**Background**

Stone workshops rough out and finish marble and granite figures by hand, or move blocks between machines and lose the datum each time. They need a robot arm cell for carving stone that works a block from every side in one clamping and changes its own tools. We expect to build 60 cells a year. The control cabinet and safety fence are bought separately.

**Goals**

- Carve all round blocks up to 0.5 x 0.5 m and 1 m tall.
- Carry a workpiece of up to 8 t for larger monuments.
- Payload at the arm's tool flange: 210 kg.
- The wrist's centre reaches at least 2.4 m from the arm's vertical axis.
- Every positioning axis can turn at 75°/s or faster.
- The tool returns to a point within 0.1 mm.
- Cutting power of at least 12 kW, and at least 16,000 rpm.
- At least six spare tools within the arm's reach.

**Constraints**

- Tools: the workshops' BT40 holders (MAS 403) with 58 mm diamond cutters, 255 mm from gauge line to tip, flushed with water.
- Tool flange: ISO 9409-1, pitch circle 160 mm, M12.
- Supply: 380 V three-phase, 30 kW.
- Wet stone slurry everywhere; protection IP65.
- Everything fixed to the floor, hoses aside, fits within 4 x 4 m.
- Blocks are set down no higher than 1.2 m above the hall floor.
- The arm must be movable by a 1.5 t forklift with tines 140 mm wide.
- Cost to make, without cabinet and fence: no more than 180,000 euros a cell.

# The design

**What the cutter and the payload ask**

A 15 kW, 18,500 rpm spindle with a BT40 nose covers the cutting target. It gives 24 N m, so a 58 mm cutter pushes with 24 / 0.029 = 830 N. The payload weighs 210 x 9.81 = 2,060 N. Weight therefore sizes the arm, while the cutting force decides how much backlash matters.

**Reaching the back of the block**

The spindle sits at 45° to the flange, so the tool can point down or sideways without the wrist folding up. With the tool along the stone's normal, the wrist's centre stands 742 mm from the tip in that direction: 445 along the spindle and 420 x cos 45° = 297 along the flange axis.

With the block 2 m away, carving its back face would put the wrist at 2,000 + 250 + 742 = 2,992 mm. The arm reaches 330 + 1,150 + 1,225 = 2,705. A track could carry the arm round the block, but two stations 2 m either side of it, plus a 1.08 m foot, take 5.1 m of floor. A turntable as seventh axis stays inside the 4 m.

**Why the arm stands on a pedestal**

The table's drive hangs upright below it: 530 mm of gearbox and motor, which must drop 135 mm to come out. That needs 665 of the 705 mm inside the housing and puts the table top at 1,005 mm.

To cut the top of a 1 m block from above, the wrist must be at 2,747 mm. With the arm on the slab, the shoulder would lie at 765 mm and the wrist 2.41 m from it, against 2.375 m fully stretched. A 1,440 mm pedestal brings that distance to 1.48 m. It is an octagon of 10 mm S235 with eight ribs beside the arm's bolts.

**Shoulder and elbow**

Motors run at about 3,000 rpm, and 84°/s is 14 rpm, so ratios near 215 suit the large axes. Cycloidal reducers give this, at A1 together with a 4:1 gear pair, and bring their own main bearings, so the arm's joints need no separate ones.

- **A1:** the cutter at full stretch asks 830 N x 3.5 m = 2.9 kN m; the joint is rated at 4.9.
- **A2:** stretched out, the payload asks 2,060 x 2.585 = 5.3 kN m, and the arm itself an estimated 5.6. The 10.9 total exceeds the 6.5 rating. A larger reducer and motor would add mass and a further motor type. A 40 kN gas and oil cylinder on a 179 mm lever takes 7.15 instead and leaves 3.75. Its lever falls to zero with the link upright, but there A2 carries only about what A3 does, which lies within its rating.
- **A3:** the payload asks 2,060 x 1.435 = 2.96 kN m and a wrist of about 100 kg adds 1.2. The forearm's own weight, partly balanced by the drives behind the elbow, comes on top. The rating is 4.6, so this is the tightest axis.

One 6.5 kW motor type serves A1, A2 and the table, which helps the cost target.

**A wrist without motors**

Three 11 kg motors in the wrist would add 33 x 9.81 x 1.22 = 395 N m to the elbow and sit in the slurry. They go behind the elbow, where they counterweight the forearm. Three concentric shafts run forward; belts drive the outer two and a coupling the inner one.

The cycloidal reducers come last, so bevel-gear play is divided by 88 at A5 and by 100 at A6. In return the three axes are coupled and the controller must correct for it.

The ratings of 1,400, 1,300 and 800 N m hold the full payload 0.68, 0.63 and 0.39 m from axes 4, 5 and 6. The payload loads each A4 bearing ring with an estimated 9.5 kN, a quarter of its static rating, still to be tested.

**A table that does not rattle**

A slewing ring carries the 8 t. A planetary gearbox of 43:1 drives its 100 inner teeth through a 20-tooth pinion. Plain gears would let the block chatter within their play, so a sprung scissor gear over the pinion presses on the opposite flanks. Five pins with 430 N each on a 35.5 mm radius, times 5, give 380 N m at the table. The cutter on the corner of a 0.5 m block, 0.354 m out, makes 294 N m. The spindle's 32 N m peak would make 391, so the control must cap its torque.

**A full turn and a hard stop**

A fixed stop would cost A1 part of its turn. Instead, a buffer on the column drags a sliding dog along a pocket in the base, and the axis stops about 2.5° past ±180°. A2 and A3 have buffers on 50 mm hardened pins; A2's peak torque puts 17 / 0.24 = 71 kN on its buffer.

**What sixty a year allows**

Die-casting tools would add hundreds of euros to each piece at this volume, so housings are sand-cast and milled only on seats. Base, column, link arm, wrist body and swing housing are ductile iron. Arm housing, arm tube, belt case and spindle bracket are heat-treated A356, which keeps weight off the elbow. Castings carry draft and 3 mm of stock on machined faces.

Pedestal, turntable housing and rack are cut and bent S235, welded. The pedestal top is faced before welding and drilled afterwards in a jig, which avoids a very tall mill. The turntable deck is milled after welding, because ring seat and gearbox bore must agree. Gears are hobbed 16MnCr5. Motors, reducers, bevel gears, slewing ring, balancer and spindle are bought.

**Eight tools in a row**

The spindle bracket's front ring has a radius of 94 mm and must pass the neighbouring pull stud, whose head has a radius of 7.5. That asks 101.5 mm; the forks stand 110 apart. They are acetal with sprung fingers, screwed to a steel rack.

**Hoses and leads**

Cables and media rise through an 80 mm pipe in A1, with half a turn lying loose in the base. Two 52 mm hoses climb the link arm. A box on the forearm holds 300 mm of spare spindle hose against a spring of 90 to 440 N. A board in the base reads the six arm resolvers and sends their angles to the cabinet.

**Assembly and service**

Pedestal, turntable and rack are anchored first. Base, reducer 1 and column go up as one, then link arm, balancer and forearm. The wrist is built and shimmed on a bench. The two belt motors sit on plates that slide 4 mm each way, so the belts are hooked on through a window and then tensioned. Every reducer of the arm has plugs for filling and draining, and a gauge cartridge for zeroing. The table's motor comes out behind a screwed cover. Its gearbox does too, but only after table and slewing ring are lifted off, as they hide its screws.

**Check against the brief**

- **All-round carving:** met for the stated block above its clamps, but missed on the lowest 110 mm, where they stand round its foot. Either the block must be held from below instead, or the buyer must agree to an uncarved foot. The margin is thin at the top of the near face: with the tool square to it, A3 folds to about 152° of its 155°. The hoses' room in that pose is to be tested.
- **8 t workpiece:** the ring is chosen for it; to be tested. The scissor gear holds the cutter only to 380 / 830 = 0.46 m from the centre, so larger blocks may show backlash and need more spring pins or a lighter cut.
- **210 kg:** to be tested. A2 holds it with the load at the flange, but A3's margin is thin when stretched; a load centred 0.2 m beyond the flange would use it up even without the forearm's own moment, which must be worked out before release. At 15 rpm over 6,000 hours the wrist reducers bear only about half their low-speed torque, so their life needs calculating for the real loads.
- **Reach:** met, 2.705 m.
- **Speed:** met; the slowest axes run at 84°/s.
- **0.1 mm return:** to be tested.
- **Spindle:** met, 15 kW and 18,500 rpm.
- **Spare tools:** met; forks for seven, with the eighth fork kept free for the tool in the spindle. All lie within 1.6 m of A1's axis.
- **BT40:** met; the MAS 403 holder and its 58 mm cutter measure 205 + 50 = 255 mm from gauge line to tip, and are bored for the water.
- **Tool flange:** met; pitch circle, M12 threads, pin, recess and the outside of 200 mm follow ISO 9409-1. The spindle bracket's foot needs only 186 mm, but a flange of that size would fall 14 mm short of the standard. The 200 mm rim passes 2.5 mm in front of the gauge cartridge of A6. Round axis 5 it sweeps √(215² + 100²) = 237 mm, and the forearm ends 320 mm from that axis.
- **Supply:** 380 V met; the spindle is wound for it, and the 400 V servo motors run from the cabinet's 600 V link. The motors' ratings add up to 48.5 kW with the spindle, so the control must hold the total to 30 kW; to be tested.
- **IP65:** to be tested.
- **Floor:** met, 3.17 x 3.45 m.
- **Loading height:** met, 1.005 m.
- **Forklift:** arm and spindle are estimated at 1,155 kg; the pockets are 164 mm wide inside. The width is met; the mass is to be tested by weighing, and its distance from the mast checked against the truck's load chart.
- **Cost:** not costed; the pieces must still be priced and added up against the 180,000 euros. Sand casting, welded sheet and the shared motor serve it.

Two further points stay open. The spindle and its hose limit A5 to 95° where they would meet the forearm, and limit A4 and A6 to the spare hose; the carving paths have to be proved within that. Welding can also distort the faced pedestal top, so its flatness needs checking, and any warp grinding out, before the arm goes on.

design.py (build123d, millimetres) builds the pieces and their assembly, and ends with product, the parts list, where each made piece names the folder of its shop programs. Its other words: bodies: what moves as one, the first standing still; joins: how the copies of a body hold; joints: a tree, each at 0 in the pose drawn; stops: copies that meet at the end of a range; loops: pins that close a linkage; couples: gears, screws, belts and cables; cables: drawn only; order: each copy with the way it comes from, and how far; show: about six seconds of the product at work; stands: false if it is held, hung or bolted down; mounted: what a wall, door or bench holds; carries: the load of its use; yearly: how many are made in a year; spec: the ratings, loads, sizes and flows of such a product; drives: what moves each axis; tools: tool points with their payload. Part 1 of 6:

FILE: design.py
"""Seven-axis stone carving cell: a 210 kg arm with a motor spindle on a pedestal, a turntable and a tool rack."""

import functools
import math
from bisect import bisect
from itertools import accumulate
from typing import NamedTuple

from build123d import *


# ======================================================================================================================
# Holes, seats and screwed joints. A place is a Location whose z points out of the work.
# ======================================================================================================================
PITCH = {3: 0.5, 4: 0.7, 5: 0.8, 6: 1, 8: 1.25, 10: 1.5, 12: 1.75, 16: 2, 20: 2.5, 24: 3}
CLEARANCE = {3: 3.4, 4: 4.5, 5: 5.5, 6: 6.6, 8: 9, 10: 11, 12: 13.5, 16: 17.5, 20: 22, 24: 25}
COUNTERBORE = {4: 8, 5: 10, 6: 11, 8: 15, 10: 18, 12: 20, 16: 26}
CAP_HEAD = {3: (5.5, 2.5), 4: (7, 3), 5: (8.5, 4), 6: (10, 5), 8: (13, 6), 10: (16, 8), 12: (18, 10), 16: (24, 14), 20: (30, 17)}  # across, key
HEX_HEAD = {8: (13, 5.3), 12: (18, 7.5), 16: (24, 10), 20: (30, 12.5), 24: (36, 15)}  # across flats, high
WASHER = {12: (24, 13, 2.5), 16: (30, 17, 3)}  # ISO 7089, of 300 HV: outside, bore, thick
DRILL_POINT, JIG_POINT = 140, 118
STOCK = 3  # on the machined faces of castings
PLAY, WIDE_PLAY = 0.04, 0.12  # off the diameter of a spigot, and of one of 100 or more, whose mate is too wide for a boring head
LEAD_IN = 0.5

Z_TO_X, Z_TO_Y = Rot(0, 90, 0), Rot(-90, 0, 0)
Z_TO_MINUS_X, Z_TO_MINUS_Y, FLIP = Rot(0, -90, 0), Rot(90, 0, 0), Rot(180, 0, 0)


class Holes(NamedTuple):
    """Like holes. thread: its depth, in a hole drilled to depth; sink: the depth of a counterbore sink_d across."""
    places: list
    d: float
    depth: float
    thread: float = 0
    sink: float = 0
    sink_d: float = 0
    blind: bool = False
    reamed: bool = False
    point: float = DRILL_POINT


class Seat(NamedTuple):
    """A round face or bore, machined depth deep down to its place; inside inner there is no metal. fit: its wall locates. spigot: what stays standing."""
    place: Location
    d: float
    depth: float
    inner: float = 0
    fit: bool = False
    spigot: float = 0


def tapped(places, size, depth):
    return Holes(places, size, depth + 3 * PITCH[size], depth, blind=True)


def shallow(h):
    """Tapped holes in a thin wall: the drill goes no deeper than the tap needs."""
    return h._replace(depth=h.thread + math.ceil(1.5 * PITCH[h.d]))


class Bolts(NamedTuple):
    """A screwed joint. Its places lie on the outer face of the clamped piece, which is thick there; the heads sink into it."""
    places: list
    size: int
    length: float
    thick: float
    sink: float = 0
    standard: str = "ISO4762"
    washer: bool = False

    @property
    def under(self):
        """How far the heads' faces lie under the places."""
        return self.sink - (WASHER[self.size][2] if self.washer else 0)

    def moved(self, by):
        return self._replace(places=[by * p for p in self.places])

    def heads(self, *frames):
        return [f * p * Pos(0, 0, -self.under) for f in frames for p in self.places]

    def clear(self, skin=0):
        """skin: what stands over the face, round a counterbore."""
        wide = WASHER[self.size][0] + 2 if self.washer else COUNTERBORE[self.size] if self.sink else 0
        return Holes([p * Pos(0, 0, skin) for p in self.places], CLEARANCE[self.size], self.thick + skin, sink=self.sink + skin, sink_d=wide)

    def tapped(self, through=0):
        mouths = [p * Pos(0, 0, -self.thick) for p in self.places]
        if through:
            return Holes(mouths, self.size, through, through)
        return tapped(mouths, self.size, math.ceil(self.length + self.under - self.thick + 2 * PITCH[self.size]))

    def bought(self):
        return {"bought": f"{self.standard} M{self.size}x{self.length}"}


def ring_of(pcd, angles, z=0):
    """Places on a pitch circle about z: so many evenly, or at these angles."""
    angles = [360 * (k + 0.5) / angles for k in range(angles)] if isinstance(angles, int) else angles
    return [Rot(0, 0, a) * Pos(pcd / 2, 0, z) for a in angles]


def quartered(*angles):
    return [a + 90 * k for k in range(4) for a in angles]


def corners(x, y, z=0):
    return [Pos(i * x, j * y, z) for i, j in ((1, 1), (-1, 1), (-1, -1), (1, -1))]


def polar(r, angle):
    return r * math.cos(math.radians(angle)), r * math.sin(math.radians(angle))


def half_section(profile):
    """The face with these corners (radius, height); a third number rounds its corner."""
    corner, edges = [Vector(p[0], 0, p[1]) for p in profile], []
    for k, p in enumerate(profile):
        come, go = (corner[k] - corner[k - 1]).normalized(), (corner[(k + 1) % len(corner)] - corner[k]).normalized()
        back = p[2] * math.tan(math.radians(come.get_angle(go)) / 2) if len(p) > 2 else 0
        edges.append((corner[k] - come * back, come, corner[k] + go * back))
    arcs = [Edge.make_tangent_arc(a, w, b) for a, w, b in edges if a != b]
    return Face(Wire(arcs + [Edge.make_line(edges[k - 1][2], edges[k][0]) for k in range(len(edges))]))


def lathe(profile, place=Location()):
    """The solid of that outline about the z of a place."""
    return Solid.revolve(half_section(profile), 360, Axis.Z).moved(place)


def sleeve(outer, inner, low, high):
    return [(inner / 2, low), (outer / 2, low), (outer / 2, high), (inner / 2, high)]


def drill(*sets):
    """Cuts these holes in the piece that is being built."""
    tools = []
    for h in sets:
        core = (h.d - PITCH[h.d] if h.thread and h.blind else h.d) / 2
        mouth = [(h.sink_d / 2, 1), (h.sink_d / 2, -h.sink), (h.d / 2, -h.sink)] if h.sink else [(h.d / 2, 1)]
        step = [(h.d / 2, -h.thread), (core, -h.thread)] if h.thread and h.blind else []
        tip = core / math.tan(math.radians(h.point / 2))
        end = [(core, -h.depth), (0, -h.depth - tip)] if h.blind else [(core, -h.depth - 1), (0, -h.depth - 1)]
        tool = lathe([(0, 1), *mouth, *step, *end])
        tools += [tool.moved(p) for p in h.places]
    if tools:
        add(tools, mode=Mode.SUBTRACT, clean=False)


def machine(*seats):
    """Cuts these faces and bores in the piece that is being built."""
    add([lathe(sleeve(s.d, s.spigot, 0, s.depth), s.place) for s in seats], mode=Mode.SUBTRACT, clean=False)


def threads(*sets):
    """The tapped holes of a bought unit."""
    return [{"male": False, "d": h.d, "pitch": PITCH[h.d], "from": point(p), "to": point(p, 0, 0, -h.thread)} for h in sets for p in h.places]


def point(frame, x=0, y=0, z=0):
    return [round(v, 4) for v in (frame * Pos(x, y, z)).position]


def way(frame, x, y, z):
    return [round(v, 7) for v in ((frame * Pos(x, y, z)).position - frame.position).normalized()]


# ======================================================================================================================
# Outlines
# ======================================================================================================================
def cut_square(across, cut):
    """The corners of a square with cut corners, anticlockwise from the left end of its front."""
    a, b = across / 2, across / 2 - cut
    return [(-b, -a), (b, -a), (a, -b), (a, b), (b, a), (-b, a), (-a, b), (-a, -b)]


def belt_outline(*wheels):
    """The face that a string round these circles (x, y, radius), listed anticlockwise, encloses."""
    normals = []
    for (x0, y0, r0), (x1, y1, r1) in zip(wheels, wheels[1:] + wheels[:1]):
        normals.append(math.degrees(math.atan2(y1 - y0, x1 - x0) - math.acos((r0 - r1) / math.hypot(x1 - x0, y1 - y0))))
    edges = []
    for k, (x, y, r) in enumerate(wheels):
        start, end, (nx, ny, nr) = normals[k - 1], normals[k], wheels[(k + 1) % len(wheels)]
        arc = [Vector(x, y) + Vector(*polar(r, a)) for a in (start, start + (end - start) % 360 / 2, end)]
        edges += [Edge.make_three_point_arc(*arc), Edge.make_line(arc[2], Vector(nx, ny) + Vector(*polar(nr, end)))]
    return Face(Wire(edges))


def drafted(wheels, low, high, place=Location(), draft=2):
    """belt_outline from height low to high, narrowing by the draft on the way."""
    less = abs(high - low) * math.tan(math.radians(draft))
    ends = [belt_outline(*[(x, y, r - d) for x, y, r in wheels]).outer_wire().moved(Pos(0, 0, z)) for z, d in ((low, 0), (high, less))]
    return Solid.make_loft(ends, ruled=True).moved(place)


def rounded_box(width, depth, radius, x=0, y=0):
    return [(x + i * (width / 2 - radius), y + j * (depth / 2 - radius), radius) for i, j in ((1, 1), (-1, 1), (-1, -1), (1, -1))]


class Folded(NamedTuple):
    """Bent sheet: the corners (x, z) of its mid-line, its thickness and inner radius, and its width along y."""
    line: list
    t: float
    r: float
    width: float

    def section(self):
        points, sides = [Vector(x, 0, z) for x, z in self.line], []
        ways = [(b - a).normalized() for a, b in zip(points, points[1:])]
        for side in (self.t / 2, -self.t / 2):
            off = [Vector(-w.Z, 0, w.X) * side for w in ways]
            last, edges = points[0] + off[0], []
            for k in range(1, len(ways)):
                half, mid = math.radians(ways[k - 1].get_angle(ways[k])) / 2, self.r + self.t / 2
                back = mid * math.tan(half)
                start, end = points[k] - ways[k - 1] * back + off[k - 1], points[k] + ways[k] * back + off[k]
                edges += [Edge.make_line(last, start), Edge.make_tangent_arc(start, ways[k - 1], end)]
                last = end
            sides.append((points[0] + off[0], edges + [Edge.make_line(last, points[-1] + off[-1])], points[-1] + off[-1]))
        (a0, left, a1), (b0, right, b1) = sides
        return Face(Wire([Edge.make_line(b0, a0), *left, Edge.make_line(a1, b1), *right]))


class Gear(NamedTuple):
    """Involute teeth of 20 degrees; one tooth stands on +x."""
    module: float
    teeth: int
    backlash: float = 0.12

    @property
    def r(self):
        return self.module * self.teeth / 2

    def outline(self, inside=False):
        """The toothed face; inside: the opening of a ring gear, with a gap on +x."""
        m, base = self.module, self.r * math.cos(math.radians(20))
        tip, root = (self.r + 1.25 * m, self.r - m) if inside else (self.r + m, self.r - 1.25 * m)
        involute = lambda r: math.tan(a := math.acos(min(base / r, 1))) - a
        thick = math.pi * m / 2 + (self.backlash if inside else -self.backlash)
        low = max(base, root)
        radii = [low, self.r, tip]
        return toothed([(r, math.degrees(thick / 2 / self.r + involute(self.r) - involute(r))) for r in radii], root, self.teeth, 0.48 * m)


def toothed(flank, root, teeth, fillet=0):
    """A face with teeth whose flank is an arc through three (radius, half angle); where there is room, it runs on inward to a fillet."""
    edges, step, (low, wide), (tip, narrow) = [], 360 / teeth, flank[0], flank[-1]
    foot = math.degrees(fillet / root) if low > root + fillet > root else 0
    for k in range(teeth):
        at = lambda r, a: Vector(*polar(r, k * step + a))
        edges.append(Edge.make_three_point_arc(*[at(r, -a) for r, a in flank]))
        edges.append(Edge.make_three_point_arc(at(tip, -narrow), at(tip, 0), at(tip, narrow)))
        edges.append(Edge.make_three_point_arc(*[at(r, a) for r, a in flank[::-1]]))
        for a, side in ((wide, 1), (step - wide, -1)) if low > root else ():
            edges.append(Edge.make_line(at(low, a), at(root + fillet * bool(foot), a)))
            if foot:
                edges.append(Edge.make_three_point_arc(at(root + fillet, a), at(root + 0.29 * fillet, a + 0.29 * side * foot), at(root, a + side * foot)))
        edges.append(Edge.make_three_point_arc(at(root, wide + foot), at(root, step / 2), at(root, step - wide - foot)))
    return Face(Wire(edges))


class Key(NamedTuple):
    """A parallel key after DIN 6885 (in hollow shafts its low form), on +x of its shaft: sunk deep into it, with 0.2 over its back."""
    shaft: float
    width: float
    height: float
    sunk: float
    length: float

    @property
    def floor(self):
        return self.shaft / 2 - self.sunk

    @property
    def roof(self):
        return self.floor + self.height + 0.2

    def solid(self, middle=0):
        ends = (self.length - self.width) / 2
        shape = belt_outline((ends, 0, self.width / 2), (-ends, 0, self.width / 2))
        return Solid.extrude(shape, (0, 0, self.height)).moved(Pos(self.floor, 0, middle) * Z_TO_X)

    def keyway(self, low, high):
        return Solid.make_box(self.roof, self.width, high - low, Plane((0, -self.width / 2, low)))

    def bought(self):
        return {"bought": f"parallel key DIN 6885 {self.width} x {self.height} x {self.length}", "material": "steel C45", "finish": "steel"}


class Circlip(NamedTuple):
    """A retaining ring after DIN 471: its groove's diameter and width, its thickness, and its width at the back and at the lugs."""
    groove: float
    wide: float
    thick: float
    back: float
    lug: float

    def span(self, z):
        """The groove for a ring that lies from z up."""
        return z + (self.thick - self.wide) / 2, z + (self.thick + self.wide) / 2


CIRCLIPS = {15: Circlip(14.3, 1.1, 1, 2.2, 3.6), 30: Circlip(28.6, 1.6, 1.5, 3.5, 5), 45: Circlip(42.5, 1.85, 1.75, 4.7, 6.7), 55: Circlip(52, 2.15, 2, 5.4, 7.2)}


# ======================================================================================================================
# Sculpted bodies: rows (x, y0, y1, z0, z1, fullness, height of the widest line)
# ======================================================================================================================
def section(x, y0, y1, z0, z1, n, mid, slope, side):
    """The outline across X at x: y0 to y1 wide at height mid, z0 to z1 high. n: 2 an ellipse, 3 full, 6 nearly square; (above, below) if they differ. Both halves lean in from mid by slope, the draft."""
    y, half, edges = (y0 + y1) / 2, (y1 - y0) / 2, []
    for high, power in zip((z1 - mid, z0 - mid), n if isinstance(n, tuple) else (n, n)):
        if abs(high) < 1e-6:
            edges.append(Edge.make_line((x, y1, mid), (x, y0, mid)))
            continue
        lean = min(slope * abs(high), 0.6 * half)
        turns = [k * math.pi / 400 for k in range(401)]
        rise = [abs(math.sin(t)) ** (2 / power) if 0 < k < 400 else 0 for k, t in enumerate(turns)]
        fine = [Vector(x, y + (half - lean * r) * math.copysign(abs(math.cos(t)) ** (2 / power), math.cos(t)), mid + high * r) for t, r in zip(turns, rise)]
        run = [0, *accumulate((b - a).length for a, b in zip(fine, fine[1:]))]
        spots = [(bisect(run, s := run[-1] * k / 12) - 1, s) for k in range(1, 12)]
        points = [fine[0], *(fine[i] + (fine[i + 1] - fine[i]) * ((s - run[i]) / (run[i + 1] - run[i])) for i, s in spots), fine[-1]]
        ways = [Vector(0, -lean, way * high).normalized() * (run[-1] / 12) for way in (1, -1)]
        edges.append(Edge.make_spline(points, ways, parameters=list(range(13)), scale=False))
    return Wire([edges[side < 0], Edge.make_line((x, y0, mid), (x, y1, mid))] if side else edges)


def rounded(s, depth, how):
    """Rows that close the end s over depth: a "dome", a barrel about "y" or "z" (which narrows at its tip, for draft), or "flat" with an edge of that radius."""
    x, y0, y1, z0, z1, n, mid = s
    y, out = (y0 + y1) / 2, []
    for f in (0.12, 0.2, 0.3, 0.4, 0.5, 0.6, 0.7, 0.8, 0.87, 0.93, 0.97, 0.99, 1):
        fy, fz = {"dome": (f, f), "y": (1, f), "z": (f, 1 - (1 - f) ** 4 * 1.3), "flat": (1, 1)}[how]
        edge = abs(depth) * (1 - f) * (how == "flat")
        out.append((x + depth * (1 - math.sqrt(1 - f * f)), y + (y0 - y) * fy + edge, y + (y1 - y) * fy - edge, mid + (z0 - mid) * fz + edge, mid + (z1 - mid) * fz - edge, n, mid))
    return out


def even(rows):
    """Rows at even steps, on curves that pass through the given ones and never overshoot them: a loft through uneven sections bulges."""
    flat = [(*r[:5], *(r[5] if isinstance(r[5], tuple) else (r[5], r[5])), r[6]) for r in rows]
    steps = [math.hypot(b[0] - a[0], max(abs(v - u) for u, v in zip(a[1:5], b[1:5]))) for a, b in zip(flat, flat[1:])]
    rates = [[(v - u) / h for u, v in zip(a, b)] for a, b, h in zip(flat, flat[1:], steps)]
    slopes = [rates[0], *([2 * p * q / (p + q) if p * q > 0 else 0 for p, q in zip(a, b)] for a, b in zip(rates, rates[1:])), rates[-1]]
    out, count = [], min(max(round(sum(steps) / 15), 20), 60)
    for i in range(count):
        s, k = i * sum(steps) / (count - 1), 0
        while k < len(steps) - 1 and s > steps[k]:
            s, k = s - steps[k], k + 1
        t, h = s / steps[k], steps[k]
        r = [(1 + 2 * t) * (1 - t) ** 2 * a + t * (1 - t) ** 2 * h * p + t * t * (3 - 2 * t) * b + t * t * (t - 1) * h * q for a, b, p, q in zip(flat[k], flat[k + 1], slopes[k], slopes[k + 1])]
        out.append((*r[:5], (r[5], r[6]), r[7]))
    return out


def laid(rows, wall, start, end, past):
    rows = [(*r[:5], r[5] if len(r) > 5 else 2.5, r[6] if len(r) > 6 else (r[3] + r[4]) / 2) for r in rows]
    if wall:
        slope = lambda k, i: (rows[min(k + 1, len(rows) - 1)][i] - rows[max(k - 1, 0)][i]) / (rows[min(k + 1, len(rows) - 1)][0] - rows[max(k - 1, 0)][0])
        rows = [(r[0], *(r[i] + wall * math.hypot(1, slope(k, i)) * (1 if i % 2 else -1) for i in range(1, 5)), *r[5:]) for k, r in enumerate(rows)]
    for way, how in ((1, start), (-1, end)):
        first, rest = (rows[0], rows[1:]) if way > 0 else (rows[-1], rows[-2::-1])
        first = (first[0] + way * (wall if how else -past * bool(wall)), *first[1:])
        rows = ((rounded(first, way * max(how[0] - wall, 1), how[1]) if how else [first]) + rest)[::way]
    return even(rows)


def body(rows, wall=0.0, start=None, end=None, side=0, past=1.0, draft=1.5, at=Plane.XY):
    """A smooth solid along X through rows (x, y0, y1, z0, z1, n, mid); n and mid may be left off; mid = z0 (a flat bottom) is for solid bodies with square or dome ends only.
    start, end: (depth, "dome", "y", "z" or "flat") closes that end inside the first or last x, round or with an edge radius, and the next row lies further in than depth; None cuts it square and leaves it open.
    With wall: the room inside, which runs past an open end. side: 1 or -1 gives only what lies above or below mid; a room then reaches 1 past it, so that a half shell is the one less the other. at: where X, Y and Z lie."""
    rows = [(*r[:6], r[6] - side * bool(wall)) for r in laid(rows, wall, start, end, past)]
    near = [(rows[max(k - 1, 0)], rows[min(k + 1, len(rows) - 1)]) for k in range(len(rows))]
    steep = [min(math.hypot(1, max(abs(b[1] - a[1]), abs(b[2] - a[2])) / (b[0] - a[0])), 4) for a, b in near]
    return Solid.make_loft([at * section(*r, math.tan(math.radians(draft)) * s, side) for r, s in zip(rows, steep)])


# ======================================================================================================================
# Axes. Each link is drawn in its own frame: x forward along it, y to the arm's left, z up.
# ======================================================================================================================
SLAB_HIGH, PEDESTAL_HIGH, TABLE_AWAY, TABLE_TOP = 120, 1440, 2000, 1005
SHOULDER_OUT, SHOULDER_UP, LINK, ELBOW_UP, FOREARM, FLANGE_OUT = 330, 645, 1150, 115, 1220, 215
BRACKET_OUT, BRACKET_ANGLE = 205, 45  # the spindle's axis crosses axis 6 so far from the flange
POSE = {"A1": 30.6, "A2": -40.3, "A3": 97.8, "A4": -81, "A5": 65.5, "A6": 24}  # A1 from the table's side; A2 and A3 are 0 with the arm level
RANGE = {"A1": (-180, 180), "A2": (-146, 0), "A3": (-119, 155), "A4": (-350, 350), "A5": (-125, 125), "A6": (-350, 350)}

BASE = Pos(0, 0, SLAB_HIGH + PEDESTAL_HIGH)
COLUMN = BASE * Rot(0, 0, POSE["A1"] - 90)
SHOULDER = Pos(SHOULDER_OUT, 0, SHOULDER_UP)  # in the column
LINK_ARM = COLUMN * SHOULDER * Rot(0, POSE["A2"], 0)
ELBOW = Pos(0, 0, -ELBOW_UP)  # in the arm
ARM = LINK_ARM * Pos(LINK, 0, 0) * Rot(0, POSE["A3"], 0) * ELBOW.inverse()
WRIST = ARM * Pos(FOREARM, 0, 0) * Rot(POSE["A4"], 0, 0)
SWING = WRIST * Rot(0, POSE["A5"], 0)
FLANGE = SWING * Pos(FLANGE_OUT, 0, 0) * Rot(POSE["A6"], 0, 0) * Z_TO_X  # z out of the flange
FLANGE_IN_BRACKET = Rot(0, -BRACKET_ANGLE, 0) * Pos(0, 0, -BRACKET_OUT)
SPINDLE = FLANGE * FLANGE_IN_BRACKET.inverse()  # z toward the tool
TURNTABLE = Pos(0, -TABLE_AWAY, 0)
TABLE = TURNTABLE * Pos(0, 0, TABLE_TOP)
RACK = Pos(1735, -700, 0)


# ======================================================================================================================
# Bought drives. A motor's shaft, and a reducer's output face, look along +z from z = 0.
# ======================================================================================================================
class Motor(NamedTuple):
    square: float
    length: float
    flange: float
    pilot: float
    pcd: float
    screw: int
    screw_length: float
    shaft_length: float
    key: Key
    stator: float
    rotor: float
    bearing: float

    def bolts(self, place=Location(), extra=0):
        return Bolts([place * p * FLIP for p in ring_of(self.pcd, 4, -self.flange)], self.screw, self.screw_length + extra, self.flange + extra)

    def plug(self, side):
        """The mouth of the power plug (side 1) or the resolver plug (-1), looking out along +x."""
        return (self.square / 2 + 26, side * self.square / 7, 0.17 * self.length - self.length)


MAIN_MOTOR = Motor(192, 300, 16, 180, 215, 12, 35, 58, Key(32, 10, 8, 5, 40), 170, 100, 72)
ELBOW_MOTOR = Motor(152, 300, 14, 130, 165, 10, 30, 58, MAIN_MOTOR.key, 136, 90, 62)  # the rated torque of axis 3 asks 15.3 kPa of its air gap
WRIST_MOTOR = Motor(126, 210, 12, 110, 130, 8, 20, 50, Key(24, 8, 7, 4, 36), 102, 60, 52)
PILOT_HIGH = 3.5


class Reducer(NamedTuple):
    """Cycloidal, with its own pair of main bearings. The case's flange lies from flange_at back; bore: through the carrier."""
    output: float
    body: float
    flange: float
    length: float
    flange_at: float
    flange_thick: float
    bore: float
    race: float  # the main bearings' outside
    bearing: float  # and their section
    gauge: float  # the angle of the gauge cartridge; a quarter turn to each side of it lie the plugs for filling and draining
    notch: float = 0  # from there to the carrier's notch, with the axis at 0
    cover: float = 0  # closes the case's back
    input_seal: float = 0  # the outside of the two lip seals on an input that runs right through

    @property
    def seal(self):
        return max(6, self.bearing / 2)

    @property
    def channel(self):
        """The level of the grease channel, between the seal and the front bearing."""
        return -self.flange_at - self.seal - CHANNEL / 2

    def port(self, turn):
        return Rot(0, 0, self.gauge + turn) * Pos(self.flange / 2, 0, self.channel) * Z_TO_X

    def ports(self):
        return ported([self.port(turn) for turn in (0, 90, -90)], (self.flange - self.race) / 2)


CHANNEL, GREASE_PLUG, NOTCH = 4, (10, 10), (1.5, 4)  # the bore behind a plug; its thread and length; a notch's depth and length


def ported(places, wall):
    """A thread for a plug, nipple or gauge cartridge, and the bore behind it."""
    return [tapped(places, GREASE_PLUG[0], GREASE_PLUG[1] + 3), Holes(places, CHANNEL, wall)]


# The wrist's main bearings are angular-contact pairs with balls of 7.5 (A4) and 6.35; the 1850 N m of the payload load each ring of A4 with 9.5 kN, a quarter of its static rating
REDUCER_1 = Reducer(300, 380, 450, 115, 28, 30, 110, 358, 20, 180, 90)
REDUCER_2 = Reducer(260, 300, 380, 130, 30, 30, 58, 281, 16, 0, -90, 6)
REDUCER_3 = Reducer(210, 240, 300, 125, 20, 25, 58, 223, 14, 0, -90, 6)
REDUCER_4 = Reducer(160, 182, 218, 105, 15, 22, 62, 170, 12, 180, 0, 8, 80)
REDUCER_5 = Reducer(130, 150, 190, 56, 6, 18, 36, 138, 10, 180)
REDUCER_6 = Reducer(125, 148, 190, 42, 5, 20, 48, 136, 10, 90)
RATIO = {"A1": 52.5, "A2": 215, "A3": 215, "A4": 144, "A5": 88, "A6": 100, "A7": 43}  # of the reducers alone
RECESS = 5  # centres a reducer's output


def case_bolts(r, pcd, count, size, length, sink=0):
    return Bolts(ring_of(pcd, count, -r.flange_at), size, length, r.flange_thick, sink)


def case_seats(r, place, face, deeper=1, above=STOCK + 1):
    """The face that a reducer's flange lies on, and the bore for its body."""
    back = r.flange_at + r.flange_thick
    return [Seat(place * Pos(0, 0, -back), face, above, r.body - 4 * STOCK),
            Seat(place * Pos(0, 0, -r.length - deeper), r.body, r.length + deeper - back, r.body - 3 * STOCK, True)]


def output_seats(r, place, face, inner, above=STOCK + 1):
    """The rim round a reducer's output, and the recess that centres it."""
    return [Seat(place * FLIP * Pos(0, 0, RECESS), face, above, inner), Seat(place * FLIP, r.output, RECESS, inner, True)]


def motor_seats(m, place, face, inner):
    return [Seat(place * FLIP, face, STOCK + 1, inner), Seat(place * FLIP * Pos(0, 0, -RECESS), m.pilot, RECESS, inner, True)]


BEARINGS = {"6702": (15, 21, 4), "6002": (15, 32, 9), "6202": (15, 35, 11), "6006": (30, 55, 13), "6009": (45, 75, 16)}  # bore, outside, width
LIP_SEALS = {15: (30, 7), 30: (55, 7)}  # DIN 3760, by the shaft: outside, width
TIGHT, BEARING_FIT = 0.03, 0.012  # the interference of a hub that is shrunk on, and of a bearing's ring
SLIDING = 0.02  # the play of what is pushed on or in by hand
PIN_ROOM = 0.4  # over the head of a locating pin that is shut in


def bearing_seat(name):
    """Bored to N7."""
    return BEARINGS[name][1] - BEARING_FIT


def shrunk_bore(key):
    """For a hub on a k6 seat; a small one is less tight, so that it does not crack."""
    return key.shaft - (TIGHT if key.shaft > 20 else 0.008)


# ======================================================================================================================
# Slab and pedestal
# ======================================================================================================================
# The slab goes on under the floor, where its anchor sockets are tied into the reinforcement; it is drawn from the floor up
SLAB_WIDE, SLAB_FRONT, SLAB_BACK, SLAB_SLOPE = 2200, -2700, 750, 45
PLATE, PEDESTAL_TOP = 30, 28  # foot and top plates; the welded pedestal is too high for the mill, so the top is faced before welding
PEDESTAL_FOOT, PEDESTAL_WIDE, PEDESTAL_CUT, PEDESTAL_WALL = 1080, 950, 160, 10
PEDESTAL_LIP = 3  # the top plate stands over the shell
FOOT_CORNER, PEDESTAL_MANHOLE = 40, 700
PEDESTAL_RIB, RIBS_APART = (260, 420, 15), 300  # reach, depth, thickness; one lies beside each of the arm's bolts, welded to top and shell
PEDESTAL_RIBS = [Rot(0, 0, a) * Pos(PEDESTAL_WALL - PEDESTAL_WIDE / 2, (side * RIBS_APART + PEDESTAL_RIB[2]) / 2, -PEDESTAL_TOP) * Z_TO_MINUS_Y for a in quartered(0) for side in (1, -1)]
PEDESTAL_ANCHORS = Bolts(corners(480, 480, PLATE), 20, 100, PLATE, standard="ISO4017")
_line = cut_square(PEDESTAL_WIDE - PEDESTAL_WALL, PEDESTAL_CUT)
_seam = (PEDESTAL_WIDE - PEDESTAL_WALL - PEDESTAL_CUT) / 2
PEDESTAL_SHELL = Folded([(-_seam, -_seam), *_line[:4], (_seam, _seam)], PEDESTAL_WALL, 20, PEDESTAL_HIGH - PLATE - PEDESTAL_TOP)

# ======================================================================================================================
# Turntable
# ======================================================================================================================
HOUSING_FOOT, HOUSING_WIDE, HOUSING_CUT, HOUSING_WALL, HOUSING_DOOR = 700, 610, 45, 10, 380
HOUSING_ANCHORS = Bolts(corners(318, 318, PLATE), 20, 100, PLATE, standard="ISO4017")
HOUSING_JACKS = Holes(ring_of(656, quartered(0), PLATE), 16, PLATE, PLATE)  # for levelling screws
TABLE_D, TABLE_THICK, TABLE_RECESS, TABLE_BLANK = 1000, 45, 3, 50  # thick over the seat that is milled into its underside and centres it on the ring
T_SLOT = (18, 30, 12, 30)  # DIN 650-18: throat, foot, foot's height, depth
T_SLOTS = [150 * (k - 2.5) for k in range(6)]
RING_OUTSIDE, RING_RACE, RING_HIGH, RING_STEP = 732, 630, 80, 10  # slewing ring
RING_GEAR, TABLE_PINION = Gear(5, 100), Gear(5, 20)
DECK_TOP, DECK_THICK, DECK_D = TABLE_TOP - TABLE_THICK - RING_HIGH, 25, 844
DECK_RECESS = 5  # the ring's seat is milled so deep after welding, in one set-up with the gearbox's bore; DECK_TOP and DECK_THICK are taken at its floor
DECK = TURNTABLE * Pos(0, 0, DECK_TOP)
SKIRT_THICK, SKIRT_HIGH, SKIRT_LOW, SKIRT_SEAM, SKIRT_ROOM = 3, 146, -73, -86, 0.6
SKIRT_BORE = DECK_D + 2 * SKIRT_ROOM
RING_BOLTS = Bolts(ring_of(696, 16, RING_HIGH - RING_STEP), 16, 75, RING_HIGH - RING_STEP, 17)
TABLE_BOLTS = Bolts(ring_of(564, quartered(0, 22.5, 67.5)), 16, 55, TABLE_THICK, 18)
SKIRT_SCREWS = Bolts([p * Z_TO_X for p in ring_of(SKIRT_BORE + 2 * SKIRT_THICK, [SKIRT_SEAM - 3 - 59 * k for k in range(7)], -DECK_THICK / 2)], 6, 16, SKIRT_THICK + SKIRT_ROOM)
RING_NIPPLES = [p * Z_TO_X for p in ring_of(RING_OUTSIDE, (45, 135), RING_HIGH / 2)]  # they feed the race, and stand out through the skirt's back as the gauge cartridge does
RING_GAUGE, RING_STEM, STEM_D = ring_of(RING_OUTSIDE, [90], 60)[0] * Z_TO_X, 62, 12
TOOTH_NOZZLE, NOZZLE_LONG = ring_of(2 * (RING_GEAR.r - 2 * RING_GEAR.module), [50], -DECK_THICK)[0] * FLIP, 75  # greases the teeth; its nipple lies behind the service cover
TABLE_DRIVE = Rot(0, 0, 90) * Pos(RING_GEAR.r - TABLE_PINION.r, 0, -DECK_THICK)  # the gearbox's face, under the deck
GEARBOX_D, GEARBOX_LONG, GEARBOX_FLANGE, GEARBOX_PILOT, GEARBOX_SHAFT = 150, 230, 16, 130, 100
GEARBOX_SQUARE, GEARBOX_KEY = 160, Key(55, 16, 10, 6, 45)
GEARBOX_BOLTS = Bolts(ring_of(190, 4, DECK_THICK + DECK_RECESS), 12, 30, DECK_THICK + DECK_RECESS, 15)  # from above
TABLE_MOTOR = Pos(0, 0, -GEARBOX_LONG) * Rot(0, 0, -90)  # on the gearbox
TABLE_PINION_AT, TABLE_PINION_WIDE, SCISSOR_WIDE = DECK_THICK + RING_STEP, 50, 10
# A scissor gear over the pinion takes up the backlash. Five spring pins, bent 0.6 over their free 38, press it on the ring's other flanks with 430 N each (770 N/mm2):
# 380 N m at the table, against 235 from the cutter at the block's corner. Both gears are drawn in the middle of their play
SPRING_PIN, SPRING_PIN_ROOT, SPRING_PIN_BENT, SPRING_PIN_ROOM, SPRING_PINS = (6, 55), 12, 0.6, 8, ring_of(71, (54, 126, 180, 234, 306))
SCISSOR_AT = TABLE_PINION_AT + TABLE_PINION_WIDE
SCISSOR_CLIP = SCISSOR_AT + SCISSOR_WIDE
_line = cut_square(HOUSING_WIDE - HOUSING_WALL, HOUSING_CUT)
_back = (HOUSING_WIDE - HOUSING_WALL) / 2
HOUSING_SHELL = Folded([(-HOUSING_DOOR / 2, _back), *_line[5:], *_line[:5], (HOUSING_DOOR / 2, _back)], HOUSING_WALL, 15, DECK_TOP - DECK_THICK - SLAB_HIGH - PLATE)
GASKET_THICK, GASKET_GAP = 2, 1.6  # squeezed by a fifth
DOOR_WIDE, DOOR_THICK, DOOR_GAP, DOOR_SOCKET, DOOR_SOCKET_D = 450, 3, 5, (-150, 120), 50
DOOR_BAR = 30  # sill and lintel, so that the gasket bears all round
DOOR_IN_SHELL = Pos(0, 0, HOUSING_WIDE / 2 + GASKET_GAP)
DOOR_BARS = [Pos(0, y, HOUSING_WIDE / 2 - HOUSING_WALL) * Rot(0, 0, a) for y, a in ((DOOR_BAR / 2, 0), (HOUSING_SHELL.width - DOOR_BAR / 2, 180))]
_low, _high = DOOR_BAR / 2, HOUSING_SHELL.width - DOOR_BAR / 2
DOOR_SIDES, DOOR_ENDS = [(x, _low + (_high - _low) * k / 5) for x in (-207, 207) for k in range(6)], [(x, y) for y in (_low, _high) for x in (-69, 69)]
DOOR_SCREWS = Bolts([Pos(x, y, DOOR_THICK) for x, y in DOOR_SIDES + DOOR_ENDS], 6, 12, DOOR_THICK + GASKET_GAP)
BLOCK = (300, 480, 975)
CLAMP_THICK, CLAMP_WIDE, CLAMP_FOOT, CLAMP_HIGH, CLAMP_GAP, GUSSET_THICK = 12, 70, 100, 110, 14, 8
CLAMP = Folded([(CLAMP_FOOT, CLAMP_THICK / 2), (CLAMP_THICK / 2, CLAMP_THICK / 2), (CLAMP_THICK / 2, CLAMP_HIGH)], CLAMP_THICK, 22, CLAMP_WIDE)
CLAMP_BOLT = Bolts([Pos(78, CLAMP_WIDE / 2, CLAMP_THICK)], 16, 40, CLAMP_THICK)
CLAMP_TRAVEL, JAM_NUT = 8, (18, 6)  # what the pressure screw has left to go; its nut across flats, and high
CLAMP_SCREW = Bolts([Pos(CLAMP_THICK + JAM_NUT[1] + CLAMP_TRAVEL, CLAMP_WIDE / 2, 88) * Z_TO_X], 12, 35, JAM_NUT[1] + CLAMP_TRAVEL)
THRUST_PAD = (25, 12, 7)  # across, thick, its thread's depth
T_NUT = (17.7, 28, 10, 20)  # DIN 508 M16-18: neck, foot, foot's height, height
CLAMPS = [TABLE * Rot(0, 0, 90 * k) * Pos(BLOCK[k % 2] / 2 + CLAMP_GAP, y - CLAMP_WIDE / 2, 0) for k in range(4) for y in T_SLOTS[2:4]]

# ======================================================================================================================
# Tool rack: x across, y along it from its front
# ======================================================================================================================
RACK_WIDE, RACK_NECK, RACK_LONG, RACK_LEG, RACK_SHEET = 550, 250, 950, 110, 6
RACK_LOW, RACK_ARCH, RACK_EAVE, RACK_RIDGE, RACK_HIGH = 50, 160, 670, 820, 1295
RACK_SIDE = Folded([(RACK_WIDE / 2 - 6, RACK_ARCH), (RACK_WIDE / 2 - 6, RACK_EAVE - 3), (RACK_NECK / 2 - 6, RACK_RIDGE - 3), (RACK_NECK / 2 - 6, RACK_HIGH)],
                   3, 4, RACK_LONG - 2 * RACK_SHEET)
RACK_TOP, RACK_TOP_THICK, RACK_OVER, RACK_LID = 440, 15, 10, (190, 3)
RACK_FOOT = (160, 70, 15)
RACK_FOOT_HOLE = Holes([Pos(RACK_FOOT[0] / 2 - 22, 0, RACK_FOOT[2])], 16, RACK_FOOT[2], RACK_FOOT[2])
RACK_PAD = (110, 70, 8)  # a steel pad lies under each levelling screw; an anchor through pad and foot ties the rack to the floor
RACK_ANCHOR, RACK_ANCHOR_HIGH = Holes([Pos(30, 22, RACK_FOOT[2])], CLEARANCE[12], RACK_FOOT[2]), 75
RACK_FEET = [RACK * Pos(0, y, RACK_LOW - RACK_FOOT[2]) * Rot(0, 0, a) * Pos(RACK_WIDE / 2 - 25, 0, 0) for y in (RACK_SHEET / 2, RACK_LONG - RACK_SHEET / 2) for a in (0, 180)]
RACK_DECK = RACK * Pos(0, 0, RACK_HIGH + RACK_TOP_THICK)
RACK_LID_SCREWS = Bolts([Pos(x, y, RACK_LID[1]) for x in (-75, 75) for y in (40, RACK_LONG - 40)], 6, 12, RACK_LID[1])
FORK_WIDE, FORK_BACK, FORK_FRONT, FORK_THICK, FORK_JAW, FORK_MOUTH = 80, 95, 18, 10, 53.2, 50
FORK_RIB, FORK_RELIEF, FORK_TONGUE = 4.2, 64, (15.6, 23)  # the rib lies in the BT40 holder's V groove, and the tongue (wide, from the middle) in its drive slot
FORK_PITCH = 110  # the spindle bracket's ring passes the pull studs of the holders beside it
FORKS = [Pos(-RACK_TOP / 2 - 35, 125 + FORK_PITCH * k, 0) for k in range(8)]
FORK_FINGER, FORK_SLOT, FORK_ROOT = 10, 6, 46  # each finger is a spring of 42 N/mm
FORK_PLATE, FORK_PLATE_AT = (24, 70, 3), 68  # spreads the screws' load
FORK_SCREWS = Bolts([Pos(FORK_PLATE_AT, y, FORK_THICK + FORK_PLATE[2]) for y in (-22, 22)], 6, 25, FORK_THICK + FORK_PLATE[2])

# ======================================================================================================================
# Base and axis 1
# ======================================================================================================================
BASE_WIDE, BASE_CORNER, BASE_FOOT, BASE_SEAT, BASE_CEILING, BASE_WALL = 660, 120, 42, 200, 165, 24
BASE_CONE = (234, 206)  # radius at the foot and at the top
NOSE_WIDE, NOSE_HIGH, NOSE_OUT, NOSE_WINDOW = 300, 195, 345, (244, 125, 102)  # the connector box
BASE_PAD, PAD_HIGH = 240, 195
BASE_BOLTS = Bolts(corners(270, 190, BASE_FOOT) + corners(190, 270, BASE_FOOT), 24, 70, BASE_FOOT, standard="ISO4017")
BASE_PINS, BASE_PIN, BASE_PIN_FOOT = [Pos(x, 0, 0) for x in (-295, 295)], (20, 40), 15  # one round and one diamond-shaped, so that the pitch of their holes is free
BASE_SEAL, BASE_GROOVE = (440, 5), (6.6, 3.9)  # the O-ring under the foot: bore, cord; its groove: wide, deep
AXIS_1 = Pos(0, 0, BASE_SEAT) * FLIP
CASE_BOLTS_1 = case_bolts(REDUCER_1, 415, 16, 16, 55)
OUTPUT_BOLTS_1 = Bolts(ring_of(230, 16, BASE_SEAT - BASE_CEILING), 16, 60, BASE_SEAT - BASE_CEILING)
CENTRE_GEAR, PINION_1, GEAR_1_LOW, GEAR_1_WIDE, PINION_1_WIDE = Gear(2.5, 96), Gear(2.5, 24), 322, 24, 50
PIPE_D, PIPE_BORE, PIPE_TOP, PIPE_SEAL, GROMMET_THICK = 90, 80, 365, (110, 8), 8
HARNESS = {"A1 power": (30, 10, 12), "A1 signal": (0, 0, 7), "A2 power": (30, 55, 12), "A2 signal": (28, 100, 7), "arm power": (26, 160, 20), "arm signal": (30, 212, 12),
           "spindle": (26, 262, 18), "media": (26, 315, 22)}  # radius, angle and diameter of each cable where it leaves the pipe
GRIP = 1  # what a grommet or clamp takes off the diameter of a cable or hose
GROMMET_PLATE = (140, 92, 4, 195, 240)  # holds the grommet down, and is open toward motor 1: outside, inside, thick; the angles at which it starts and that it spans
GROMMET_SCREWS = Bolts(ring_of(126, (210, 315, 60), GROMMET_PLATE[2]), 6, 16, GROMMET_PLATE[2])
PANEL_SEAT = Pos(0, NOSE_OUT, NOSE_WINDOW[2]) * Z_TO_Y * Rot(0, 0, 180)  # z out, y up
PANEL = PANEL_SEAT * Pos(0, 0, GASKET_GAP)  # the connector plate
PANEL_SIZE = (290, 180, 5)
PANEL_SCREWS = Bolts([Pos(x, y, PANEL_SIZE[2]) for x, ys in ((134, (-78, 0, 78)), (45, (-78, 78))) for x in (-x, x) for y in ys], 6, 16, PANEL_SIZE[2] + GASKET_GAP)
MOTOR_SOCKET, MOTOR_SOCKET_FLANGE, MOTOR_SOCKET_HOOD, MOTOR_SOCKET_CUT = Pos(-50, 36, PANEL_SIZE[2]), (140, 43, 4), (120, 43, 27), (112, 35)  # a rectangular bulkhead housing of size 24B
MOTOR_SOCKET_SCREWS = Bolts([MOTOR_SOCKET * p for p in corners(65, 16, MOTOR_SOCKET_FLANGE[2])], 4, 10, MOTOR_SOCKET_FLANGE[2])
SOCKETS = {"Media gland": (-92, -28, 40), "Spindle socket": (-40, -38, 32), "Brake socket": (-42, -2, 20), "Data socket": (2, -42, 20)}  # x, y, thread
SOCKET_PITCH, SOCKET_NECK, SOCKET_ROOM, SOCKET_NUT = 1.5, 14, 0.5, 5  # EN 60423 threads; the room in their holes; the lock nuts' height
EARTH_STUD, EARTH_WASHER, EARTH_NUT = (-2, -6), (15, 8.4, 0.8), (13, 6.8)
BOARD_SIZE, BOARD_HOLES, STANDOFF = (90, 100, 1.6), (39, 44), 12
HEADERS, HEADER_HIGH = {"data": (0, -43), "A1": (-25, 30), "A2": (0, 30), "arm": (0, 12)}, 9  # where the leads leave the board
BOARD = PANEL * Pos(68, 0, -STANDOFF) * FLIP  # at least 9 from the cored window all round
BOARD_SCREWS = Bolts(corners(*BOARD_HOLES, BOARD_SIZE[2]), 3, 6, BOARD_SIZE[2])
POCKET = (180, 120, 8, 300)  # fork pocket: wide, high, wall, long. Folded back for transport, the arm has its weight over their middle and stands on the forks up to 12 degrees
POCKET_AT, POCKET_BACK, POCKET_WEB = (370, 144), 70, 10
POCKET_ARM = Folded([(BASE_PAD + 5, POCKET_AT[1] - 44), (BASE_PAD + 5, POCKET_AT[1] + POCKET[1] / 2 + 5), (POCKET_AT[0] + 40, POCKET_AT[1] + POCKET[1] / 2 + 5)], 10, 15, 160)
POCKET_BOLTING, POCKET_ACCESS = (45, 25), 25  # four screws hold 3400 N m of pitch by friction; they go in through holes in the pocket
POCKET_SCREWS = Bolts([Pos(BASE_PAD + POCKET_ARM.t, POCKET_ARM.width / 2, POCKET_AT[1]) * Z_TO_X * p for p in corners(*POCKET_BOLTING[::-1])], 16, 35, POCKET_ARM.t)
POCKET_ARMS = [Rot(0, 0, a) * Pos(0, -POCKET_ARM.width / 2, 0) for a in (0, 180)]
STOP_1_R, DOG_FOOT, DOG_HORN, DOG_TRAVEL, DOG_PLAY = 270, (70, 50, 20), (40, 30, 75), 72, 0.4
DOG = Pos(0, STOP_1_R, NOSE_HIGH - DOG_FOOT[2])
DOG_COVER = (280, 100, 12)
DOG_SCREWS = Bolts([Pos(x, y, DOG_COVER[2]) for x in (-115, -65, 65, 115) for y in (-37, 37)], 12, 25, DOG_COVER[2], standard="ISO4017")
DOG_COVER_AT = DOG * Pos(0, 0, DOG_FOOT[2])

# ======================================================================================================================
# Column, axis 2 and the balancer
# ======================================================================================================================
DRUM_R, DRUM_LOW, DRUM_TOP, DRUM_CEILING = 225, BASE_SEAT + REDUCER_1.flange_at + REDUCER_1.flange_thick, 376, 350
MOTOR_1_ANGLE, MOTOR_1_FACE = 135, 390
MOTOR_1 = Rot(0, 0, MOTOR_1_ANGLE) * Pos(CENTRE_GEAR.r + PINION_1.r, 0, MOTOR_1_FACE) * FLIP * Rot(0, 0, 180)
CHEEK_R, CHEEK_IN, CHEEK_OUT, CHEEK_WEB = 150, 70, 125, 110
CHEEK_HOLE, PINION_HOLE = 160, 140  # cored
UPRIGHT = Plane((0, 0, 0), x_dir=(0, 0, 1), z_dir=(0, 1, 0))  # rows by height: (z, x0, x1, y0, y1, fullness, y of the widest line)
CHEEK_ROWS = [(272, 70, 180, 72, 120, 3, 90), (330, 36, 258, 68, 180, 3.5, 90), (400, 32, 335, 68, 200, (4, 6), 90), (480, 62, 412, 68, 192, (4, 6), 90),
              (560, 118, 458, 68, 168, (4, 6), 90), (645, 168, 472, 70, 140, (4, 6), 90), (720, 222, 438, 74, 116, 4, 90)]
CHEEK_POCKET = [(SHOULDER_OUT, SHOULDER_UP, 130), (112, 425, 36), (180, 405, 30)]  # it leaves two full rims, which carry the twist of the balancer and of axis 1 into the drum
TAIL_ROWS = [(285, -170, -60, -135, -65, 3, -105), (380, -262, -70, -166, -44, 4, -105), (480, -338, -195, -166, -44, 5, -105),
             (580, -398, -302, -166, -44, 6, -105), (645, -412, -320, -166, -44, 6, -105), (692, -412, -320, -166, -44, 6, -105)]
TAIL_POCKET = [(-314, 526, 18), (-208, 402, 34), (-158, 378, 16)]
COLUMN_DRAINS = [Holes([Pos(x, CHEEK_WEB, z) * Z_TO_Y for x, z in ((110, 430), (150, 430), (220, 430), (285, 478))], 6.6, CHEEK_WEB - CHEEK_IN + 4), Holes([Pos(x, -80, z) * Z_TO_MINUS_Y for x, z in ((-310, 522), (-215, 415))], 6.6, 38)]
CHEEK_RESTS = [Pos(x, 202, z) * Z_TO_Y for x, z in ((268, 372), (348, 456))]  # what is left of the legs that it lies on to be milled
TAIL_RESTS = [Pos(x, -168, z) * Z_TO_MINUS_Y for x, z in ((-352, 572), (-236, 382))]
COLUMN_JACKS = Holes([p * FLIP for p in ring_of(415, (0, 90, 180, 292.5), DRUM_LOW)], 6.6, DRUM_TOP - DRUM_LOW)  # it is clamped by them to be milled, and the reducer is knocked out through them
AXIS_2 = Pos(0, CHEEK_IN, 0) * Z_TO_Y  # in the link arm, and at the shoulder
MOTOR_2 = SHOULDER * Pos(0, CHEEK_OUT, 0) * Z_TO_MINUS_Y * Rot(0, 0, 180)
CASE_BOLTS_2 = case_bolts(REDUCER_2, 345, 16, 16, 50)
OUTPUT_BOLTS_2 = Bolts(ring_of(222, quartered(-20, 0, 20), CHEEK_OUT - CHEEK_IN), 16, 60, CHEEK_OUT - CHEEK_IN, 17)
CRANK, ANCHOR_BACK, BALANCER_Y, EYE_WIDE, EYE_D = 185, 696, -105, 32, 70
FORK_GAP, FORK_OUT, FORK_IN, BALANCER_PIN = 42, -162, -60, 40
PIN_FACE, PIN_HEAD, PIN_LOCK = -158, (48, 8), -143  # y of the face under a balancer pin's head, and of the screw whose dog point enters the pin
PIN_SCREW, DOG_POINT = (10, 20), (7, 5)  # ISO 4028
ANCHOR = Pos(SHOULDER_OUT - ANCHOR_BACK, BALANCER_Y, SHOULDER_UP)
CYLINDER_D, CYLINDER_FROM, CYLINDER_TO, ROD_D, ROD_LONG, PISTON_D = 96, 75, 400, 36, 400, 70
_pin = (SHOULDER * Rot(0, POSE["A2"], 0) * Pos(0, BALANCER_Y, CRANK)).position - ANCHOR.position
BALANCER = COLUMN * ANCHOR * Rot(0, -math.degrees(math.atan2(_pin.Z, _pin.X)), 0) * Z_TO_X  # z along the rod
BALANCER_LONG = _pin.length
# Each stop is a buffer on a hardened pin. The peak torque of axis 2 gives 71 kN, 205 N/mm2 in the pin and 235 at the mouth of its seat
BUFFER_D, BUFFER_LONG, STOP_PIN_D, STOP_PIN_DEEP, STOP_BOSS = 80, 40, 50, 50, 90
STOP_2_R, STOP_2_ANGLE, STOP_2_FACE, STOP_MARGIN, STOP_LUG = 240, 260, 20, 2.5, (64, 32)  # the buffer on the cheek; a lug meets it the margin past each end of the range
OIL_PLUG = (16, 12)  # thread, its length; the gear rooms get their semi-fluid grease through these plugs, and are drained through those of their reducers

# ======================================================================================================================
# Link arm and axis 3
# ======================================================================================================================
LINK_WALL = 14
LINK_ROWS = [(-152, -302, -124, -149, 149, 3.4, 0), (170, -322, -152, -152, 152, 4.2, 0), (440, -322, -174, -134, 134, 4.5, 0), (720, -318, -178, -116, 116, 4.5, 0),
             (900, -312, -172, -110, 110, 4.2, 0), (1040, -290, -148, -120, 120, 3.6, 0), (1272, -268, -134, -124, 124, 3.2, 0)]
LINK_ENDS = dict(start=(160, "dome"), end=(135, "dome"))
HUB_FACE = CHEEK_IN - REDUCER_2.flange_at - REDUCER_2.flange_thick

HUB = [(0, -215), (104, -215), (138, -150, 80), (138, -92, 30), (169, -64, 30), (169, -30, 6), (190, -25, 6), (190, HUB_FACE + STOCK), (0, HUB_FACE + STOCK)]  # radius, y, rounding
HUB_ROOM = [(0, -225), (90, -225), (120, -150, 60), (120, -80, 10), (134, -60), (147, -58), (147, 90), (0, 90)]
HEAD_OUT = -80  # y of reducer 3's output face
HEAD_FACE = HEAD_OUT - REDUCER_3.flange_at - REDUCER_3.flange_thick
HEAD = [(0, -250), (128, -234, 40), (150, -170, 60), (150, HEAD_FACE + STOCK), (0, HEAD_FACE + STOCK)]
HEAD_ROOM = [(0, -220), (104, -220, 10), (112, -203), (117, -203), (117, -50), (0, -50)]
AXIS_3 = Pos(0, HEAD_OUT, 0) * Z_TO_Y  # at the elbow
CASE_BOLTS_3 = case_bolts(REDUCER_3, 272, 16, 12, 35, 13)
STOP_3_R, STOP_3_FACE = 200, -140
LINK_DRAINS = Holes([Pos(x, y, z) * Z_TO_MINUS_Y for x, y in ((0, -304), (LINK, -268)) for z in (-75, 0, 75)], 6.6, 55)  # the casting is also clamped by them
HOSE_D, HOSE_APART = 52, 76
HOSE_PADS, PAD_FACE = (165, 860), -328


class HoseClamp(NamedTuple):
    """Two like halves under a steel plate, after DIN 3015; it stands on y = 0 and the hoses run along z."""
    wide: float
    high: float
    corner: float
    hose: float
    hoses_at: tuple
    screws_at: tuple
    screw_length: float
    thick: float = 30
    plate: float = 4

    def screws(self):
        return Bolts([Pos(x, self.high + self.plate, 0) * Z_TO_Y for x in self.screws_at], 8, self.screw_length, self.high + self.plate)

    def holes(self):
        """In one half, which lies on z = 0."""
        return Holes([Pos(x, self.high / 2, self.thick / 2) * Z_TO_Y for x in self.screws_at], CLEARANCE[8], self.high / 2)

    def bores(self):
        return [Seat(Pos(x, self.high / 2, -1), self.hose - GRIP, self.thick + 1) for x in self.hoses_at]

    def halves(self, *frames):
        return [f * p * Pos(0, 0, -self.thick / 2) for f in frames for p in (Location(), Pos(0, self.high, 0) * Rot(0, 0, 180))]

    def plates(self, *frames):
        return [f * Pos(0, self.high, 0) * Z_TO_Y for f in frames]


HOSE_CLAMP = HoseClamp(150, 76, 26, HOSE_D, (-HOSE_APART / 2, HOSE_APART / 2), (0,), 90)
HOSE_CLAMPS = [Pos(x, PAD_FACE, 0) * Location(Plane((0, 0, 0), x_dir=(0, 0, -1), z_dir=(-1, 0, 0))) for x in HOSE_PADS]
COLUMN_CLAMP = Pos(24, -176, DRUM_TOP + 4) * Rot(0, 0, -15) * Z_TO_MINUS_Y

# ======================================================================================================================
# Arm: housing, tube, belt case and the three shafts
# ======================================================================================================================
ARM_WALL, ARM_BACK, ARM_SEAM, ARM_R, ARM_FRONT = 12, -120, 560, 110, 900  # ARM_FRONT: reducer 4's output face
SIDEWAYS = Plane((0, 0, 0), x_dir=(1, 0, 0), z_dir=(0, -1, 0))  # rows along the arm: (x, z0, z1, -y1, -y0, fullness, 0)
ARM_ROWS = [(-110, -212, 72, -78, 78, 5, 0), (0, -238, 78, -80, 80, 5, 0), (140, -206, 88, -84, 82, 4.2, 0), (280, -142, 101, -98, 92, 3, 0),
            (400, -113, 106, -106, 103, 2.2, 0), (ARM_SEAM - 25, -107, 107, -107, 107, 2, 0)]
ARM_WEB, WELL_R, WELL_TOP = 35, 105, -36  # the wall on reducer 3, and the well in which motor 3 stands on it
MOTOR_3 = ELBOW * Pos(0, HEAD_OUT + ARM_WEB, 0) * Z_TO_Y * FLIP
